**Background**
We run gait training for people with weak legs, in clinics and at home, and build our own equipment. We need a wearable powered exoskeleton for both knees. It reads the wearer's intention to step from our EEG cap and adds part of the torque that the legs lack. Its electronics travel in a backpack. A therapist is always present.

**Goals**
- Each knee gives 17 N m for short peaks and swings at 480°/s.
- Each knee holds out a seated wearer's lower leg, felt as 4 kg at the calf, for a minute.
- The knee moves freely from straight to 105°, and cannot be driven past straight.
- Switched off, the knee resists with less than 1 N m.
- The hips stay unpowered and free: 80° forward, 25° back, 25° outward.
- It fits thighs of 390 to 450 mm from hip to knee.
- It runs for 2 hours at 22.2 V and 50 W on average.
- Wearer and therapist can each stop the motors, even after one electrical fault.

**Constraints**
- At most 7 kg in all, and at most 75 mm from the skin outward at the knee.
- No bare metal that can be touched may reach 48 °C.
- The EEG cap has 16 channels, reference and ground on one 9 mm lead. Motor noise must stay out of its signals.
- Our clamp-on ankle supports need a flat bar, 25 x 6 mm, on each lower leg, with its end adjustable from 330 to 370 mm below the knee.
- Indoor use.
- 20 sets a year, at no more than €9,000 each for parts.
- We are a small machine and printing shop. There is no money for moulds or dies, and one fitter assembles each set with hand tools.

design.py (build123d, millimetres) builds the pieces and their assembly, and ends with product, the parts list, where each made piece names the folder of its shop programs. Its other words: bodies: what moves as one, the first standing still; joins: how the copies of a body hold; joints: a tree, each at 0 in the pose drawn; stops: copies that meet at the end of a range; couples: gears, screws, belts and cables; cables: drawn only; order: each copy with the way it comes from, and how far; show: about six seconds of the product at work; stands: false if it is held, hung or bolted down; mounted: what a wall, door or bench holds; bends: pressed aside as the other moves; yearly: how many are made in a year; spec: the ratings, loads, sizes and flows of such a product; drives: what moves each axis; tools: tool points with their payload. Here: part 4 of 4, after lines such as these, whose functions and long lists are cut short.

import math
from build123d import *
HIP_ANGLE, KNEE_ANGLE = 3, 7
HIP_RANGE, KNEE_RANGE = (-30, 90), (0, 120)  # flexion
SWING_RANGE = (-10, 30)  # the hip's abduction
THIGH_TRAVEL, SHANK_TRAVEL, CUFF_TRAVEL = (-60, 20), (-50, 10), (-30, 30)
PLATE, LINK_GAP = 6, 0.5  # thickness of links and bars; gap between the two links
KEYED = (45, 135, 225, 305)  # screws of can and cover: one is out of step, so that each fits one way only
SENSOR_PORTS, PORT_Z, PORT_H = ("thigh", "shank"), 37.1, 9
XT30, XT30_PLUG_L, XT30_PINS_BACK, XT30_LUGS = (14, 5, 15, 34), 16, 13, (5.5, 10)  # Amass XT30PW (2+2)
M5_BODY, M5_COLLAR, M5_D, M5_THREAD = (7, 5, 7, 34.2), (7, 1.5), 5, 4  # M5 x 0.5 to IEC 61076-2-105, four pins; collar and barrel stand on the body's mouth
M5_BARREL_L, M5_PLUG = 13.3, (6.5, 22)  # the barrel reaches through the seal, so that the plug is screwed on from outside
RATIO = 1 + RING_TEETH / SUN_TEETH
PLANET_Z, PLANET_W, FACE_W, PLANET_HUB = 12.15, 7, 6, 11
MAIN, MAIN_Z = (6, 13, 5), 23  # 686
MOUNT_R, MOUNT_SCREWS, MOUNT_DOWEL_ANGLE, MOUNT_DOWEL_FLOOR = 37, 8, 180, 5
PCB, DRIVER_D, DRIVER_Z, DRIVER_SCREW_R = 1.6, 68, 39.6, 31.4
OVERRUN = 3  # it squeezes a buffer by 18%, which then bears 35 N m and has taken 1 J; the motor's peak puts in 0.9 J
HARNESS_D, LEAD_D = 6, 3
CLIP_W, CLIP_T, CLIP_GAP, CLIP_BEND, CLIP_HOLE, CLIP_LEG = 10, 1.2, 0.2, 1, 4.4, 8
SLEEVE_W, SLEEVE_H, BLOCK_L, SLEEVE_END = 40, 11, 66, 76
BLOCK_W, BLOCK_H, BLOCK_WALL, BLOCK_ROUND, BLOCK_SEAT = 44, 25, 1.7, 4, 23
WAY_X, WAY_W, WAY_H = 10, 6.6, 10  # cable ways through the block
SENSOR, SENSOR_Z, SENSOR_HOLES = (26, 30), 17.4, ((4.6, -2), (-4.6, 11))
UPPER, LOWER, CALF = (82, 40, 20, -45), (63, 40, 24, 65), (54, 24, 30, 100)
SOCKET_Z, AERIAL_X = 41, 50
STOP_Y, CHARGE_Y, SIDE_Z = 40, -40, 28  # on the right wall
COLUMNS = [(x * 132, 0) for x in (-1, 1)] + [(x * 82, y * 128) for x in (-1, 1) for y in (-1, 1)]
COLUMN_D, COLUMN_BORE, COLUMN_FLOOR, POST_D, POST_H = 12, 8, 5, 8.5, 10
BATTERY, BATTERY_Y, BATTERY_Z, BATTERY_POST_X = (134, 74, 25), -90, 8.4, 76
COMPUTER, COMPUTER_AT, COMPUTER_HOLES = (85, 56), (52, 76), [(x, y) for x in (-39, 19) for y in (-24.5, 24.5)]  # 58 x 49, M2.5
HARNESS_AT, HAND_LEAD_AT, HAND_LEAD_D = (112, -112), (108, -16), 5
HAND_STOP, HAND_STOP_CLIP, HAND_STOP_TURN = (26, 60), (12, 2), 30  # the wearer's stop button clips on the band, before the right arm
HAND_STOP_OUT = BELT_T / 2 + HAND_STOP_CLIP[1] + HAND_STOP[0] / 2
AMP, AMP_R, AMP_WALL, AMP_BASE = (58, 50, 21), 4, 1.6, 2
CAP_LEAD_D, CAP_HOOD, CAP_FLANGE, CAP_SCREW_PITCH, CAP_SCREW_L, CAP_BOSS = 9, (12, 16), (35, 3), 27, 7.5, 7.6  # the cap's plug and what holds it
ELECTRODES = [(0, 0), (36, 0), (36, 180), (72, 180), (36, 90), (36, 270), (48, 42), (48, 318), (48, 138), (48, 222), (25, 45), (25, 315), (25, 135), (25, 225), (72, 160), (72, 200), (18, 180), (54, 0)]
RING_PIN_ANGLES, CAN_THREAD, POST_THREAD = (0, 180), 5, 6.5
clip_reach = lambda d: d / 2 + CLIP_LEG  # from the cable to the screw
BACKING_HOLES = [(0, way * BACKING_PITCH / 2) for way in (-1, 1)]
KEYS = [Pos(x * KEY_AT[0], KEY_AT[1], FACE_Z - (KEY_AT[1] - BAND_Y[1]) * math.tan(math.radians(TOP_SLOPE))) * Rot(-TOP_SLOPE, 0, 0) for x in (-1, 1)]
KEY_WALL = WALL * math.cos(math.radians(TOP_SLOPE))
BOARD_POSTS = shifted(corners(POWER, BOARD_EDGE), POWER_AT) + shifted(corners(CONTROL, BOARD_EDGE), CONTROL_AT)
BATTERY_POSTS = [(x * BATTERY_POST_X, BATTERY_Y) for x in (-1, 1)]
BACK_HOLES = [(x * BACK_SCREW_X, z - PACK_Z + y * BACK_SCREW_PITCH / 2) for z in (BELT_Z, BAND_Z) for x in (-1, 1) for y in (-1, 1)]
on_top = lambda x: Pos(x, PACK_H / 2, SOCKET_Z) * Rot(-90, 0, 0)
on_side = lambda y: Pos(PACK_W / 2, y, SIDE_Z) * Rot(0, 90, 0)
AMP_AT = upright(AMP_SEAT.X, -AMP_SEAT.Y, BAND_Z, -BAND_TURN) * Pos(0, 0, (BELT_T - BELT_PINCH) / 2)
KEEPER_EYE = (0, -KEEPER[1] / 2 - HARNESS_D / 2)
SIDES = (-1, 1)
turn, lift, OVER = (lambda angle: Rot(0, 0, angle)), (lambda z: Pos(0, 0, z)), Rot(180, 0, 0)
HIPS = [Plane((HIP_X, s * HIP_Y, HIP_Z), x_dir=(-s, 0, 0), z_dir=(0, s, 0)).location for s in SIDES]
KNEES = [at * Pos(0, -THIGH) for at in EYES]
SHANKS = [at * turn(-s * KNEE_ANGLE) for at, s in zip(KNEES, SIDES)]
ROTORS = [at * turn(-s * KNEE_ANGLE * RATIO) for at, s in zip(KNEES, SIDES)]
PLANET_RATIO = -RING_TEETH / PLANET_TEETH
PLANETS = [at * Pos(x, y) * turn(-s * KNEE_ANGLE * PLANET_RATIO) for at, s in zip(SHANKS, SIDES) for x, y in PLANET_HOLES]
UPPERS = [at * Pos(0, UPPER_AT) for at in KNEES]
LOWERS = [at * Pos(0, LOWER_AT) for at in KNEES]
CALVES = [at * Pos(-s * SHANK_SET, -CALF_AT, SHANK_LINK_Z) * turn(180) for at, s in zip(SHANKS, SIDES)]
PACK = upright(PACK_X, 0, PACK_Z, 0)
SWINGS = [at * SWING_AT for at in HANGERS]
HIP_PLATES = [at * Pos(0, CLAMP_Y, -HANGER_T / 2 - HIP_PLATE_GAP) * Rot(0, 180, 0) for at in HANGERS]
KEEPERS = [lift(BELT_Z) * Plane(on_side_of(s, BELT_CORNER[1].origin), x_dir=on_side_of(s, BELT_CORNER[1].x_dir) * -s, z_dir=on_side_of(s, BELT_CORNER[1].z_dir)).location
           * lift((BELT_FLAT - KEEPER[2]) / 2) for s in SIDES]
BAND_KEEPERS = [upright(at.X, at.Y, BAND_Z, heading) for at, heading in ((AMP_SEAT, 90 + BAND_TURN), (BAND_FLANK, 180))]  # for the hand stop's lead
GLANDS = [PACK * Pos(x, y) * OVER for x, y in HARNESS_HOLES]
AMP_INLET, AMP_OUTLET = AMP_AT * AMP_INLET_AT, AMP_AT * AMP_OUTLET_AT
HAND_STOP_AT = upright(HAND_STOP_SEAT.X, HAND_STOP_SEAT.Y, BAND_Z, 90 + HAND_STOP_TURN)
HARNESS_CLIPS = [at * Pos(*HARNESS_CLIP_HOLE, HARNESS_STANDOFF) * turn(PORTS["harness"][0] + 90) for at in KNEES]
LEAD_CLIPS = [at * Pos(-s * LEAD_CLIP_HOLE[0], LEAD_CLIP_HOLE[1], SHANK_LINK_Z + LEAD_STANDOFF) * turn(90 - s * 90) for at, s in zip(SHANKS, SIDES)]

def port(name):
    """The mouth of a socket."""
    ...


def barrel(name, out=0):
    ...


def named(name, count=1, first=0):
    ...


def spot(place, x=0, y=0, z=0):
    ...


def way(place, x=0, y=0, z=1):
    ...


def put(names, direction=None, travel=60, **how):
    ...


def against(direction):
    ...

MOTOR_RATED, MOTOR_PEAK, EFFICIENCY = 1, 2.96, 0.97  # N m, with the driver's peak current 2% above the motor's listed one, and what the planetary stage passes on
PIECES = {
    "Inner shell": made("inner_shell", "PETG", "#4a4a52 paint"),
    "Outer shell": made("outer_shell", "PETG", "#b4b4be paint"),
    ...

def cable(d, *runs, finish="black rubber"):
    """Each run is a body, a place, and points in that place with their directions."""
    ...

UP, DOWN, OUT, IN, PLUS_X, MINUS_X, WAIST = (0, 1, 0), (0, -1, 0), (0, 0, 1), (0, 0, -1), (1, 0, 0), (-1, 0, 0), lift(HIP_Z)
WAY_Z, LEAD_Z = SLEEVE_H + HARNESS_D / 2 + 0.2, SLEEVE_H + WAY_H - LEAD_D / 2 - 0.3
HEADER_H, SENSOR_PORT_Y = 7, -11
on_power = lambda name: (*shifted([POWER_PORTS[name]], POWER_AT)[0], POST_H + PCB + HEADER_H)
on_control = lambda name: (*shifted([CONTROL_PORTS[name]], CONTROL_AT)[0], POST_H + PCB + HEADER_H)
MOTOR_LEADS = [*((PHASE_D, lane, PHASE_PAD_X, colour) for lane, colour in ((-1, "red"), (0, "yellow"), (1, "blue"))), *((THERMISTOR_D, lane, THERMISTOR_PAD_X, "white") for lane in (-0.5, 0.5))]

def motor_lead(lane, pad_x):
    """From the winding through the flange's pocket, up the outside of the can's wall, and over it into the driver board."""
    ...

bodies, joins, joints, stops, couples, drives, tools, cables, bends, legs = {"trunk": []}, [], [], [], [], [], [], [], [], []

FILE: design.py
for k, (s, side) in enumerate(zip(SIDES, ("left", "right"))):
    def of(*names, count=1):
        """This leg's copies of the pieces."""
        return [copy for name in names for copy in named(name, count, k * count)]

    one = lambda name: of(name)[0]
    out, inward, rear = [0, s, 0], [0, -s, 0], -s
    blocks, pins, sleeves, knobs, sensors = of("Block", count=3), of("Guide pin", count=3), of("Sleeve", count=2), of("Knob", count=2), of("Sensor board", count=2)
    block_screws, cuff_screws, sensor_screws, sleeve_screws = ([of(name, count=total)[i:i + step] for i in range(0, total, step)] for name, total, step in
                                                               (("Block screw", 6, 2), ("Cuff screw", 6, 2), ("Sensor screw", 4, 2), ("Sleeve screw", 12, 6)))
    straps = [f"{side.title()} {name} strap-1" for name in ("upper", "lower", "calf")]
    station = lambda i, name: [blocks[i], pins[i], *block_screws[i], *cuff_screws[i], straps[i], *of(f"{name} cuff", f"{name} pad")]
    slide = lambda i: [sleeves[i], knobs[i], sensors[i], *sensor_screws[i], *sleeve_screws[i]]
    planets, cages, buffers, stop_pins = of("Planet", count=3), of("Needle cage", count=3), of("Buffer"), of("Knee stop pin", count=2)
    clip_screws, seals = of("Clip screw", count=2), of("Lead seal", count=2)
    bar, upper, thigh, rotor, shank, tip = (f"{side} {name}" for name in ("thigh bar", "upper cuff", "thigh", "rotor", "shank", "shank bar"))
    hanger, hip, knee = f"{side} hanger", f"{side} hip", f"{side} knee"
    bodies[hanger] = of("Hanger", "Hip screw") + of("Hanger bush", count=2)
    bodies[bar] = of("Thigh bar", "Hip eye", "Hip bush", "Hip washer") + of("Eye screw", count=2)
    bodies[upper] = station(0, "Upper") + of("Cuff plate", "Cuff clamp", "Cuff set screw") + of("Clamp screw", count=4)
    bodies[thigh] = (station(1, "Lower") + slide(0) + stop_pins + of("Mount screw", count=MOUNT_SCREWS) + of("Can screw", "Cover screw", "Driver screw", count=4) + of("Ring pin", "Sensor socket", "Sensor plug", count=2)
                     + of("Thigh link", "Gear case", "Motor can", "Drive cover", "Mount dowel", "Stator", "Winding", "Main bearing outer", "Roller bearing outer", "Ring gear", "Driver board", "Heat pad", "Harness socket", "Harness plug")
                     + of("Lead cover", "Output seal", "Harness standoff", "Harness clip", "Harness seal", "Case thermistor") + clip_screws[:1] + seals)
    bodies[rotor] = of("Magnet ring", "Rotor hub", "Sun shaft", "Rotor pin", "Encoder magnet", "Main bearing inner", "Pilot bearing inner")
    bodies[shank] = (station(2, "Calf") + slide(1) + of("Carrier screw", "Planet pin", "Guard screw", count=3) + of("Output screw", count=4) + of("Output dowel", count=2) + buffers + clip_screws[1:]
                     + of("Shank link", "Carrier", "Carrier plate", "Output spacer", "Pilot bearing outer", "Roller bearing inner", "Knee guard", "Knee pad", "Lead standoff", "Lead clip"))
    bodies[tip] = of("Shank bar")
    # The screws in metal are set with threadlocker, which is not listed; a plug's "press" is the grip of its contacts
    joins += [[one(a), one(b), how] for a, b, how in (
        ("Stator", "Gear case", "glue"), ("Magnet ring", "Rotor hub", "glue"), ("Encoder magnet", "Rotor hub", "glue"), ("Rotor hub", "Sun shaft", "press"), ("Rotor pin", "Rotor hub", "press"),
        ("Main bearing outer", "Gear case", "glue"), ("Main bearing inner", "Sun shaft", "glue"), ("Pilot bearing outer", "Carrier", "glue"), ("Ring gear", "Gear case", "glue"),
        ("Roller bearing inner", "Carrier", "press"), ("Mount dowel", "Gear case", "press"), ("Heat pad", "Drive cover", "glue"),
        ("Harness socket", "Driver board", "solder"), ("Harness plug", "Harness socket", "press"), ("Hip bush", "Hip eye", "press"), ("Hanger pin", "Hanger clamp", "press"), ("Hip pad", "Hip plate", "glue"),
        ("Output seal", "Thigh link", "press"), ("Lead cover", "Motor can", "glue"), ("Knee pad", "Knee guard", "glue"), ("Harness seal", "Motor can", "glue"), ("Case thermistor", "Driver board", "solder"),
        ("Upper pad", "Upper cuff", "glue"), ("Lower pad", "Lower cuff", "glue"), ("Calf pad", "Calf cuff", "glue"))]
    joins += [[a, b, "glue"] for a, b in zip(straps, of("Upper cuff", "Lower cuff", "Calf cuff"))]
    joins += [[copy, one(base), how] for name, count, base, how in (("Ring pin", 2, "Gear case", "press"), ("Planet pin", 3, "Carrier", "press"), ("Output dowel", 2, "Carrier", "press"), ("Hanger bush", 2, "Hanger", "press"),
                                                                    ("Knee stop pin", 2, "Thigh link", "press"), ("Buffer", 1, "Shank link", "glue"), ("Sensor socket", 2, "Driver board", "solder")) for copy in of(name, count=count)]
    joins += [[a, b, "press"] for a, b in [*zip(pins, of("Cuff plate", "Thigh link", "Shank link")), *zip(seals, of("Sensor socket", count=2))]]
    hinge = lambda name, on, moves, place, axis=-1, **more: {"name": name, "type": "hinge", "on": on, "moves": moves, "at": spot(place), "axis": [0, axis, 0], **more}
    clamped = lambda name, on, moves, place, along, travel, pair: {"name": name, "type": "slide", "on": on, "moves": moves, "at": spot(place), "axis": way(place, *along), "range": list(travel), "holds_by": pair}
    # The knee's range reaches from metal to metal; the controller drives it only from 3 degrees to the buffer
    hip_range, knee_range = [a - HIP_ANGLE for a in HIP_RANGE], [a + end * OVERRUN - KNEE_ANGLE for a, end in zip(KNEE_RANGE, (0, 1))]
    # The hip's two hinges have no stops: the wearer's thigh moves them and ends their travel
    joints += [{**hinge(f"{hip} abduction", "trunk", hanger, SWINGS[k], range=list(SWING_RANGE), holds_by="load"), "axis": [s, 0, 0]},
               hinge(hip, hanger, bar, HIPS[k] * lift(-PLATE / 2), 1, range=hip_range, holds_by="load"),
               clamped(f"{upper} height", bar, upper, UPPERS[k], UP, CUFF_TRAVEL, of("Cuff set screw", "Thigh bar")),
               clamped(f"{thigh} length", bar, thigh, LOWERS[k], DOWN, THIGH_TRAVEL, [knobs[0], one("Thigh bar")]),
               hinge(knee, thigh, shank, KNEES[k], range=knee_range),
               hinge(f"{side} motor", thigh, rotor, KNEES[k] * lift(MAIN_Z)),
               clamped(f"{shank} length", shank, tip, CALVES[k], UP, SHANK_TRAVEL, [knobs[1], one("Shank bar")])]
    for i, (planet, cage) in enumerate(zip(planets, cages)):
        name = f"{side} planet {i + 1}"
        bodies[name] = [planet, cage]
        joints.append(hinge(f"{name} spin", shank, name, PLANETS[3 * k + i] * lift(PLANET_Z + PLANET_W / 2)))
        couples.append({"follows": f"{name} spin", "drive": knee, "ratio": PLANET_RATIO, "between": [planet, one("Ring gear")], "planet": True})
    couples.append({"follows": f"{side} motor", "drive": knee, "ratio": RATIO, "between": [one("Sun shaft"), planets[0]], "planet": True})
    stops += [{"joint": joint, "at": end, "between": pair} for joint, travel, pair in (
        (f"{upper} height", CUFF_TRAVEL, [pins[0], one("Thigh bar")]),
        (f"{thigh} length", THIGH_TRAVEL, [pins[1], one("Thigh bar")]), (f"{shank} length", SHANK_TRAVEL, [pins[2], one("Shank bar")])) for end in travel]
    stops += [{"joint": knee, "at": end, "between": [stop_pins[1], one("Shank link")]} for end in knee_range]
    bends += [[buffer, stop_pins[0]] for buffer in buffers]
    # soft webbing gives way behind the fully bent knee, and under the belt at the fully bent hip
    bends += [[straps[2], straps[1]], *[[straps[0], other] for other in ("Buckle socket-1", "Buckle plug-1")]]
    drives.append({"joint": knee, "by": of("Stator", "Magnet ring"), "rated": round(MOTOR_RATED * RATIO * EFFICIENCY, 1), "peak": round(MOTOR_PEAK * RATIO * EFFICIENCY, 1), "speed": 480, "brake": False})
    tools.append({"on": one("Calf cuff"), "at": spot(CALVES[k], z=-PLATE - CALF[0]), "payload_kg": 4})

    from_out, from_in = (lambda names, travel=60: put(names, out, travel)), (lambda names, travel=60: put(names, inward, travel))
    on_barrels = lambda names: [put([copy], way(KNEES[k] * barrel(name)), 12) for copy, name in zip(names, SENSOR_PORTS)]
    lid = lambda i: {"group": blocks[i + 1], "steps": [put([blocks[i + 1]]), from_in([sensors[i]]), from_in(sensor_screws[i])]}
    legs += [{"group": hanger, "steps": [put(of("Hanger")), *[put([copy], way(SWINGS[k], z=end), 20) for copy, end in zip(of("Hanger bush", count=2), (1, -1))],
                                         put(of("Hanger clamp"), [0, 0, 1], 20), put(of("Hanger pin"), way(SWINGS[k]), 30)]},
             from_out([f"@{hanger}"]), from_in(of("Hip plate"), 30), from_in(of("Backing screw", count=2), 30), from_in(of("Hip pad"), 30)]
    legs += [{"group": f"{side} leg", "steps": [
        put(of("Gear case")), from_in(of("Main bearing outer", "Main bearing inner")),
        *[put([copy], way(KNEES[k] * turn(a), *PLUS_X), 30) for copy, a in zip(of("Ring pin", count=2), RING_PIN_ANGLES)],
        from_in(of("Ring gear")), from_in(of("Sun shaft")), from_out(of("Stator", "Winding")),
        {"group": rotor, "steps": [put(of("Rotor hub")), from_in(of("Magnet ring"))]}, from_out([f"@{rotor}"]),
        put(of("Rotor pin"), way(ROTORS[k], *PLUS_X)), from_out(of("Encoder magnet")),
        {"group": f"{side} carrier", "steps": [
            put(of("Carrier")), from_out(of("Pilot bearing outer", "Pilot bearing inner")), from_out(of("Planet pin", count=3)), from_out(cages), from_out(planets), from_out(of("Carrier plate")),
            from_out(of("Carrier screw", count=3)), from_in(of("Roller bearing outer", "Roller bearing inner")), from_in(of("Output dowel", count=2))]},
        from_in([f"@{side} carrier"]), from_in(of("Mount dowel")), from_out(of("Motor can")),
        *[put([copy], way(KNEES[k] * turn(a), *PLUS_X), 30) for copy, a in zip(of("Can screw", count=4), KEYED)], put(of("Lead cover"), way(KNEES[k], *PLUS_X), 30),
        {"group": f"{side} driver", "steps": [put(of("Driver board")), from_in(of("Harness socket", "Case thermistor") + of("Sensor socket", count=2)), *on_barrels(seals)]},
        from_out([f"@{side} driver"]), from_out(of("Driver screw", count=4)), from_out(of("Harness seal")), put(of("Harness plug"), way(KNEES[k] * port("harness"), *PLUS_X), 20),
        {"group": f"{side} cover", "steps": [put(of("Drive cover")), from_in(of("Heat pad"))]}, from_out([f"@{side} cover"]), from_out(of("Cover screw", count=4)),
        {"group": f"{side} thigh link", "steps": [put(of("Thigh link")), from_out([pins[1], *of("Output seal")]), from_in(stop_pins)]}, from_in([f"@{side} thigh link"]),
        from_in(of("Mount screw", count=MOUNT_SCREWS)), from_in(of("Output spacer")),
        {"group": f"{side} shank link", "steps": [put(of("Shank link")), from_out([pins[2], *buffers])]}, from_in([f"@{side} shank link"]), from_in(of("Output screw", count=4)),
        from_in(of("Knee guard")), from_in(of("Guard screw", count=3)), from_in(of("Knee pad")),
        *on_barrels(of("Sensor plug", count=2)), from_out(of("Harness standoff", "Lead standoff")), from_out(of("Harness clip", "Lead clip")), from_out(clip_screws),
        from_out(of("Thigh bar", "Shank bar")), from_out(sleeves), from_out(sleeve_screws[0] + sleeve_screws[1]), from_out(knobs),
        {"group": f"{side} cuff plate", "steps": [put(of("Cuff plate")), from_out([pins[0]])]}, from_in([f"@{side} cuff plate"]),
        from_out(of("Cuff clamp")), from_out(of("Clamp screw", count=4) + of("Cuff set screw")),
        lid(0), from_out([f"@{blocks[1]}"]), lid(1), from_out([f"@{blocks[2]}"]), from_out(blocks[:1]), from_out(of("Block screw", count=6)),
        put(straps, in_place="wound"),  # laid on open, and wrapped round the leg by the wearer
        from_in(of("Upper cuff", "Lower cuff", "Calf cuff"), 30), from_in(of("Cuff screw", count=6), 30), from_in(of("Upper pad", "Lower pad", "Calf pad"), 30),
        {"group": f"{side} eye", "steps": [put(of("Hip eye")), from_in(of("Hip bush"))]}, from_in([f"@{side} eye"]), from_out(of("Eye screw", count=2))]},
        from_out([f"@{side} leg"], 300), from_out(of("Hip washer")), from_out(of("Hip screw"))]

    x, gland = rear * WAY_X, (s * HARNESS_AT[0], HARNESS_AT[1])
    clipped = lambda d, heading: [((-clip_reach(d), end * heading[1] * CLIP_W / 2, d / 2 + CLIP_T), heading) for end in (-1, 1)]
    plugged = lambda name: (thigh, KNEES[k] * barrel(name, M5_BARREL_L), [((0, 0, M5_PLUG[1] - M5_THREAD), OUT)])
    sensed = lambda x: [((x, BLOCK_WALL - BLOCK_L / 2, LEAD_Z), UP), ((0, SENSOR_PORT_Y - 2, SENSOR_Z + PCB + 1.5), UP)]
    cables += [
        cable(HARNESS_D,
              ("trunk", PACK, [(on_power(side), OUT), ((s * 62, -42, 50), (s, -0.8, 0)), ((s * 104, -82, 48), (s * 0.5, -1, -0.2)), ((*gland, 12), IN), ((*gland, -9), IN)]),
              ("trunk", WAIST, [((144.5, s * 116.5, 86), (-1, s, 0)), ((140, s * 126, 85), (-0.1, s, -0.1)), ((139.5, s * 133, 84), (-0.1, s, -0.2))]),
              ("trunk", KEEPERS[k], [((*KEEPER_EYE, 0), OUT)]),
              ("trunk", WAIST, [((102, s * 162, 80), (-1, s * 0.3, -0.1)), ((66, s * 173, 76), (-1, s * 0.3, -0.1))]),
              # a bow over the hanger: slack for the hip's two hinges, the longest thigh and the hanger's foremost place on the belt
              ("trunk", HIPS[k], [((-rear * 4, 68, 14), (-rear, -0.2, 0.3)), ((-rear * 30, 38, 26), (0, -1, 0.3))]),
              (upper, UPPERS[k], [((x, BLOCK_L / 2 + 8, WAY_Z), DOWN), ((x, -BLOCK_L / 2 - 2, WAY_Z), DOWN)]),
              (thigh, LOWERS[k], [((x, SLEEVE_END + 2, WAY_Z), DOWN), ((x, -BLOCK_L / 2 - 2, WAY_Z), DOWN)]),
              (thigh, KNEES[k], [((x / 2 + 2, 79.5, (WAY_Z + PORT_Z) / 2), (4 - x, -10, 23))]),
              (thigh, HARNESS_CLIPS[k], clipped(HARNESS_D, UP)[:1]),
              (thigh, KNEES[k] * port("harness"), [((XT30_PLUG_L, 0, 0), MINUS_X)])),
        cable(LEAD_D, plugged("thigh"),
              (thigh, KNEES[k], [((-34, 74, 34), (0, 1, -0.3)), ((-21, 86, 26), (1, 0, -0.4)), ((-5, 71, 12), (0.5, -1, -0.3)), ((15, 58, 9), PLUS_X), ((28, 72, 11), (0, 1, 0.3))]),
              (thigh, LOWERS[k], sensed(WAY_X))),
        # 170 mm of free lead between plug and clip; wrapped round the can at full flexion it needs 150 with its bends
        cable(LEAD_D, plugged("shank"),
              (thigh, KNEES[k], [((rear * 4, -106, 29), (rear * 0.1, -1, -0.3))]),
              (shank, SHANKS[k], [((rear * 5, -122, 23), (rear, 0, -0.1)), ((rear * 19, -106, 23), (0, 1, 0.1)), ((rear * 16, -59, 28), UP), ((rear * 16, -48, 17), IN)]),
              (shank, LEAD_CLIPS[k], clipped(LEAD_D, (0, rear, 0))),
              (shank, CALVES[k], sensed(-x))),
        *[cable(d, (thigh, KNEES[k], motor_lead(lane, pad_x)), finish=f"{colour} rubber") for d, lane, pad_x, colour in MOTOR_LEADS]]

# Supply rails
#   22.2 V, 20 A peak: battery - two leads of 2.5 mm2 - power board (25 A fuse).
#   22.2 V motor rail, 10 A peak a leg: power board (a transistor switch and a relay in series; 10 A fuse for each leg) - harness (2 x 1 mm2 and the CAN pair) - driver board.
#   22.2 V stop circuit, 55 mA, in two channels: power switch - 125 mA fuse - first contacts of stop button and hand stop - a holding relay, which only the start button picks up -
#   second contacts of hand stop and stop button - ground. Either channel alone, the charger, or the control board's enable line drops it: the transistors open within 1 ms,
#   the relay within 20, and both stay open until the next start. A short between the channels blows the fuse. The control board reads both, and withholds enable once they disagree.
#   5 V, 2 A: 2 A fuse - power switch - converter on the power board - control board - computer.
#   12 V, 0.1 A: second converter on the power board - control board (200 mA fuse) - EEG lead - the amplifier's isolated converter and its linear regulators.
#   12 V and 3.3 V, 0.3 A: converters on each driver board, for gates, encoder and the two inertial sensors.
#   25.2 V, 2 A: medical charger - charge socket - power board (3 A fuse, diode; it keeps the motor rail and both of that board's converters off) - battery.
# Each motor hangs on its driver board by three phase leads (1.3 mm2, 200 C; 9 A rated, 25.5 A peak) and the two leads of its thermistor, all soldered in from above.
# A thermistor in the can guards the skin: the driver lowers the current from 41 C on the case and gives none at 45 C, so that no bare metal reaches 48 C.
# It also lowers the current from 90 C in the winding or 70 C at the bridges. The encoder is a chip on that board, over the magnet. There is no brake and no fan.
# The thigh and shank sensors reach the driver board by four-core leads (3.3 V, ground, I2C). At each start their angle tells in which 60 degree turn of the encoder the knee stands.
# The drivers reach the control board by CAN in the harnesses, through the power board. The amplifier is an input of the control board; the aerial belongs to the computer.
# Every lead but the battery's and the motors' has two or more cores, its return among them, and is drawn as one round cable
behind = lambda place, depth: [("trunk", PACK * place, [((0, 0, -depth), IN)])]

cables += [
    # The cap's lead bows away from the back with 90 mm of slack; bowing the head by 40 degrees takes 70
    cable(CAP_LEAD_D, ("trunk", WAIST, [((82, 0, 846), (0.8, 0, -0.6)), ((143, -22, 780), (0.7, -0.45, -1)), ((231, -103, 607), (0.2, -0.4, -1)), ((217, -155, 427), (-0.45, -0.1, -1)), ((150, -150, 331), (-0.8, 0.05, -1))]),
          ("trunk", AMP_INLET, [((0, 0, CAP_HOOD[1]), IN)]), finish="#3c3c3e rubber"),
    cable(5, ("trunk", AMP_OUTLET, [((0, 0, -AMP_WALL - 1), OUT), ((0, 0, 5), OUT)]),
          ("trunk", WAIST, [((158, -110, 254), (0, 0.4, 1)), ((154, -68, 350), (0.1, 0.6, 0.8)), ((184, -14, 415), (0.7, 0.7, 0))]),
          ("trunk", PACK * on_top(0), [((0, 0, 36), IN)])),
    *[cable(3.6, ("trunk", PACK * Pos(x, 0), [((0, BATTERY_Y + 18, BATTERY_Z + BATTERY[2]), OUT), ((0, -53, 52), UP), (on_power("battery"), IN)]), finish=f"{colour} rubber") for x, colour in ((-3.6, "red"), (3.6, "black"))],
    cable(HAND_LEAD_D, ("trunk", PACK, [(on_power("hand"), OUT), ((82, -8, 44), (1, -0.3, 0)), ((*HAND_LEAD_AT, 12), IN), ((*HAND_LEAD_AT, -9), IN)]),
          *[("trunk", at, [((*KEEPER_EYE, 0), OUT)]) for at in BAND_KEEPERS],
          ("trunk", WAIST, [((-58, 161, 189), MINUS_X)]),
          ("trunk", HAND_STOP_AT, [((0, -HAND_STOP[1] / 2, HAND_STOP_OUT), UP)])),
    cable(3, *behind(on_side(CHARGE_Y), 18), ("trunk", PACK, [((100, -36, 30), (-1, 0, 0.1)), ((44, -36, 36), MINUS_X), (on_power("charge"), IN)])),
    cable(4, *behind(on_side(STOP_Y), 34), ("trunk", PACK, [((76, 24, 40), (-1, -0.7, 0)), (on_power("stop"), IN)])),
    cable(3, *behind(KEYS[0] * lift(-KEY_WALL), 26), ("trunk", PACK, [((-62, 46, 52), (0.5, -1, -0.4)), (on_power("switch"), IN)])),
    cable(3, *behind(KEYS[1] * lift(-KEY_WALL), 26), ("trunk", PACK, [((10, 56, 56), (-1, -0.6, 0)), (on_power("start"), IN)])),
    cable(4, ("trunk", PACK, [(on_power("control"), OUT), ((-29, 30, 34), OUT), ((-34, 43, 48), (-0.35, 1, 0)), ((-39, 57, 34), IN), (on_control("power"), IN)])),
    cable(3, ("trunk", PACK, [(on_control("computer"), OUT), ((0, 88, 42), (0.9, 0.4, 0)), ((COMPUTER_AT[0] - 28, COMPUTER_AT[1] + 24.5, POST_H + PCB + 8.5), IN)])),
    cable(3, *behind(on_top(0), 12), ("trunk", PACK, [((-20, 112, 40), (-1, -0.6, -0.2)), (on_control("eeg"), IN)])),
    cable(1.2, *behind(on_top(AERIAL_X), 9), ("trunk", PACK, [((COMPUTER_AT[0] + 8, COMPUTER_AT[1] + 12, POST_H + PCB), IN)]), finish="grey rubber")]

inserts = named("Insert M3", len(COLUMNS) + len(BOARD_POSTS) + len(BATTERY_POSTS) + len(BACK_HOLES) + len(BACKING_HOLES))
shell_inserts, amp_inserts, back_inserts = inserts[:len(COLUMNS)], inserts[-2:], inserts[-2 - len(BACK_HOLES):-2]
tub_inserts, plug_inserts = inserts[len(COLUMNS):-2 - len(BACK_HOLES)] + named("Computer insert", 4), named("Cap plug insert", 2)
keepers = list(zip(named("Belt keeper", 4), ["Waist belt-1"] * len(KEEPERS) + ["Torso band-1"] * len(BAND_KEEPERS)))
# The knurled inserts are melted in, not pressed cold
joins += [[copy, base, "press"] for copies_, base in ((shell_inserts, "Outer shell-1"), (tub_inserts + back_inserts, "Inner shell-1"), (amp_inserts, "Amplifier base-1"), (plug_inserts, "Amplifier case-1")) for copy in copies_]
joins += [[copy, "Outer shell-1", "glue"] for copy in ("Left badge-1", "Right badge-1", "Name plate-1")] + [[copy, "Inner shell-1", "glue"] for copy in named("Pack foot", 2)]
joins += [["Back pad-1", "Back plate-1", "glue"], ["Battery foam-1", "Battery bar-1", "glue"], ["Cap socket-1", "Amplifier board-1", "solder"], ["Cap plug-1", "Cap socket-1", "press"],
          ["Hand stop-1", "Torso band-1", "clamp"], ["Backing pad-1", "Backing plate-1", "glue"], *[[copy, webbing, "sew"] for copy, webbing in keepers],
          # the webbing is sewn round the socket's bar; in the plug's ladder lock it holds by friction and can be pulled through
          *[[f"Buckle {half}-{i + 1}", webbing, how] for i, webbing in enumerate(("Waist belt-1", "Torso band-1")) for half, how in (("socket", "sew"), ("plug", "linked"))]]
BACK, FRONT, ABOVE, BELOW, RIGHT, LEFT = [1, 0, 0], [-1, 0, 0], [0, 0, 1], [0, 0, -1], [0, 1, 0], [0, -1, 0]
key_way, amp_way = way(PACK * KEYS[0]), way(AMP_AT)
order = [
    put(["Inner shell-1"]), put(tub_inserts, BACK), put(back_inserts, FRONT), put(named("Harness gland", len(GLANDS)), FRONT), put(named("Nut M12", len(GLANDS), 2), BACK),
    put(["Stop button-1", "Charge socket-1"], RIGHT), put(["Nut M16-3", "Nut M12-1"], LEFT, 40), put(["EEG socket-1", "Aerial-1"], ABOVE), put(["Nut M12-2", "Aerial nut-1"], BELOW, 20),
    # belt and band are laid on open, and closed round the wearer
    put(["Waist belt-1", "Torso band-1"], in_place="wound"), *[put([copy], along=webbing) for copy, webbing in keepers],
    put(named("Belt bush", len(BACK_HOLES), len(BACKING_HOLES)), FRONT), put(["Back plate-1"], FRONT), put(named("Back screw", len(BACK_HOLES)), FRONT), put(["Back pad-1"], FRONT),
    put(["Buckle socket-1", "Buckle plug-1"], along="Waist belt-1"), put(["Buckle socket-2", "Buckle plug-2"], along="Torso band-1"),
    put(["Battery-1", "Power board-1", "Control board-1", "Computer-1"], BACK, 80), put(named("Board screw", len(BOARD_POSTS)) + named("Computer screw", 4), BACK),
    {"group": "battery bar", "steps": [put(["Battery bar-1"]), put(["Battery foam-1"], FRONT)]}, put(["@battery bar"], BACK), put(named("Battery screw", 2), BACK),
    {"group": "outer shell", "steps": [
        put(["Outer shell-1"]), put(shell_inserts, FRONT), put(["Left badge-1", "Right badge-1", "Name plate-1"], BACK), put(named("Button plate", 2), against(key_way)),
        put(named("Button screw", 4) + ["Power switch-1", "Start button-1"], key_way), put(named("Nut M16", 2), against(key_way))]},
    put(["@outer shell"], BACK, 100), put(named("Shell screw", len(COLUMNS)), FRONT, 66), put(["EEG plug-1"], ABOVE), put(named("Pack foot", 2), BELOW),
    {"group": "amplifier", "steps": [
        put(["Amplifier base-1"]), put(amp_inserts, against(amp_way)), put(["Amplifier board-1"], amp_way), put(["Cap socket-1", "Amplifier grommet-1"], amp_way),
        {"group": "amplifier case", "steps": [put(["Amplifier case-1"]), put(plug_inserts, ABOVE)]}, put(["@amplifier case"], amp_way), put(named("Amplifier screw", 4), against(amp_way))]},
    put(["@amplifier"], amp_way), *[put(names, against(amp_way), 30) for names in (named("Belt bush", 2), ["Backing plate-1"], named("Backing screw", 2, 2 * len(HIP_PLATES)), ["Backing pad-1"])],
    put(["Hand stop-1", "Hand stop head-1"], ABOVE), *legs,
    put(["Cap-1", "Chin strap-1", *named("Chin clip", 2), *named("Electrode", len(ELECTRODES))], ABOVE, 300), put(["Cap plug-1"], ABOVE, 20), put(named("Cap plug screw", 2), ABOVE, 20)]


def gait(left_hip, left_knee, right_hip, right_knee, seconds=0.5):
    """A moment of the stride, by each joint's flexion."""
    return {"move": {"left hip": left_hip - HIP_ANGLE, "left knee": left_knee - KNEE_ANGLE, "right hip": right_hip - HIP_ANGLE, "right knee": right_knee - KNEE_ANGLE}, "seconds": seconds}


STRIDE = [gait(22, 62, -4, 8), gait(28, 3, -14, 22), gait(-4, 8, 22, 62), gait(-14, 22, 28, 3)]
SIDE_STEP = [{"move": {"left hip abduction": angle, "right hip abduction": angle}, "seconds": 0.5} for angle in (12, 0)]

product = {
    "name": "Wearable knee exoskeleton with backpack and EEG cap",
    "yearly": 20,
    "pieces": PIECES, "bodies": bodies, "joins": joins, "joints": joints, "stops": stops, "couples": couples, "bends": bends,
    "drives": drives, "tools": tools, "cables": cables, "order": order,
    "show": [*STRIDE, *STRIDE, gait(3, 7, 3, 7), *SIDE_STEP, gait(75, 95, 75, 95, 1.2), gait(3, 7, 3, 7, 1.2)],
    "stands": False, "mounted": ["Waist belt-1", "Torso band-1", "Back pad-1", "Cap-1"],
    "spec": {"grams": 5800,
             "volts": 22.2, "watts": 50, "run_hours": 2,
             "loads": [{"joint": f"{side} knee", "newton_metres": 17} for side in ("left", "right")]},
}
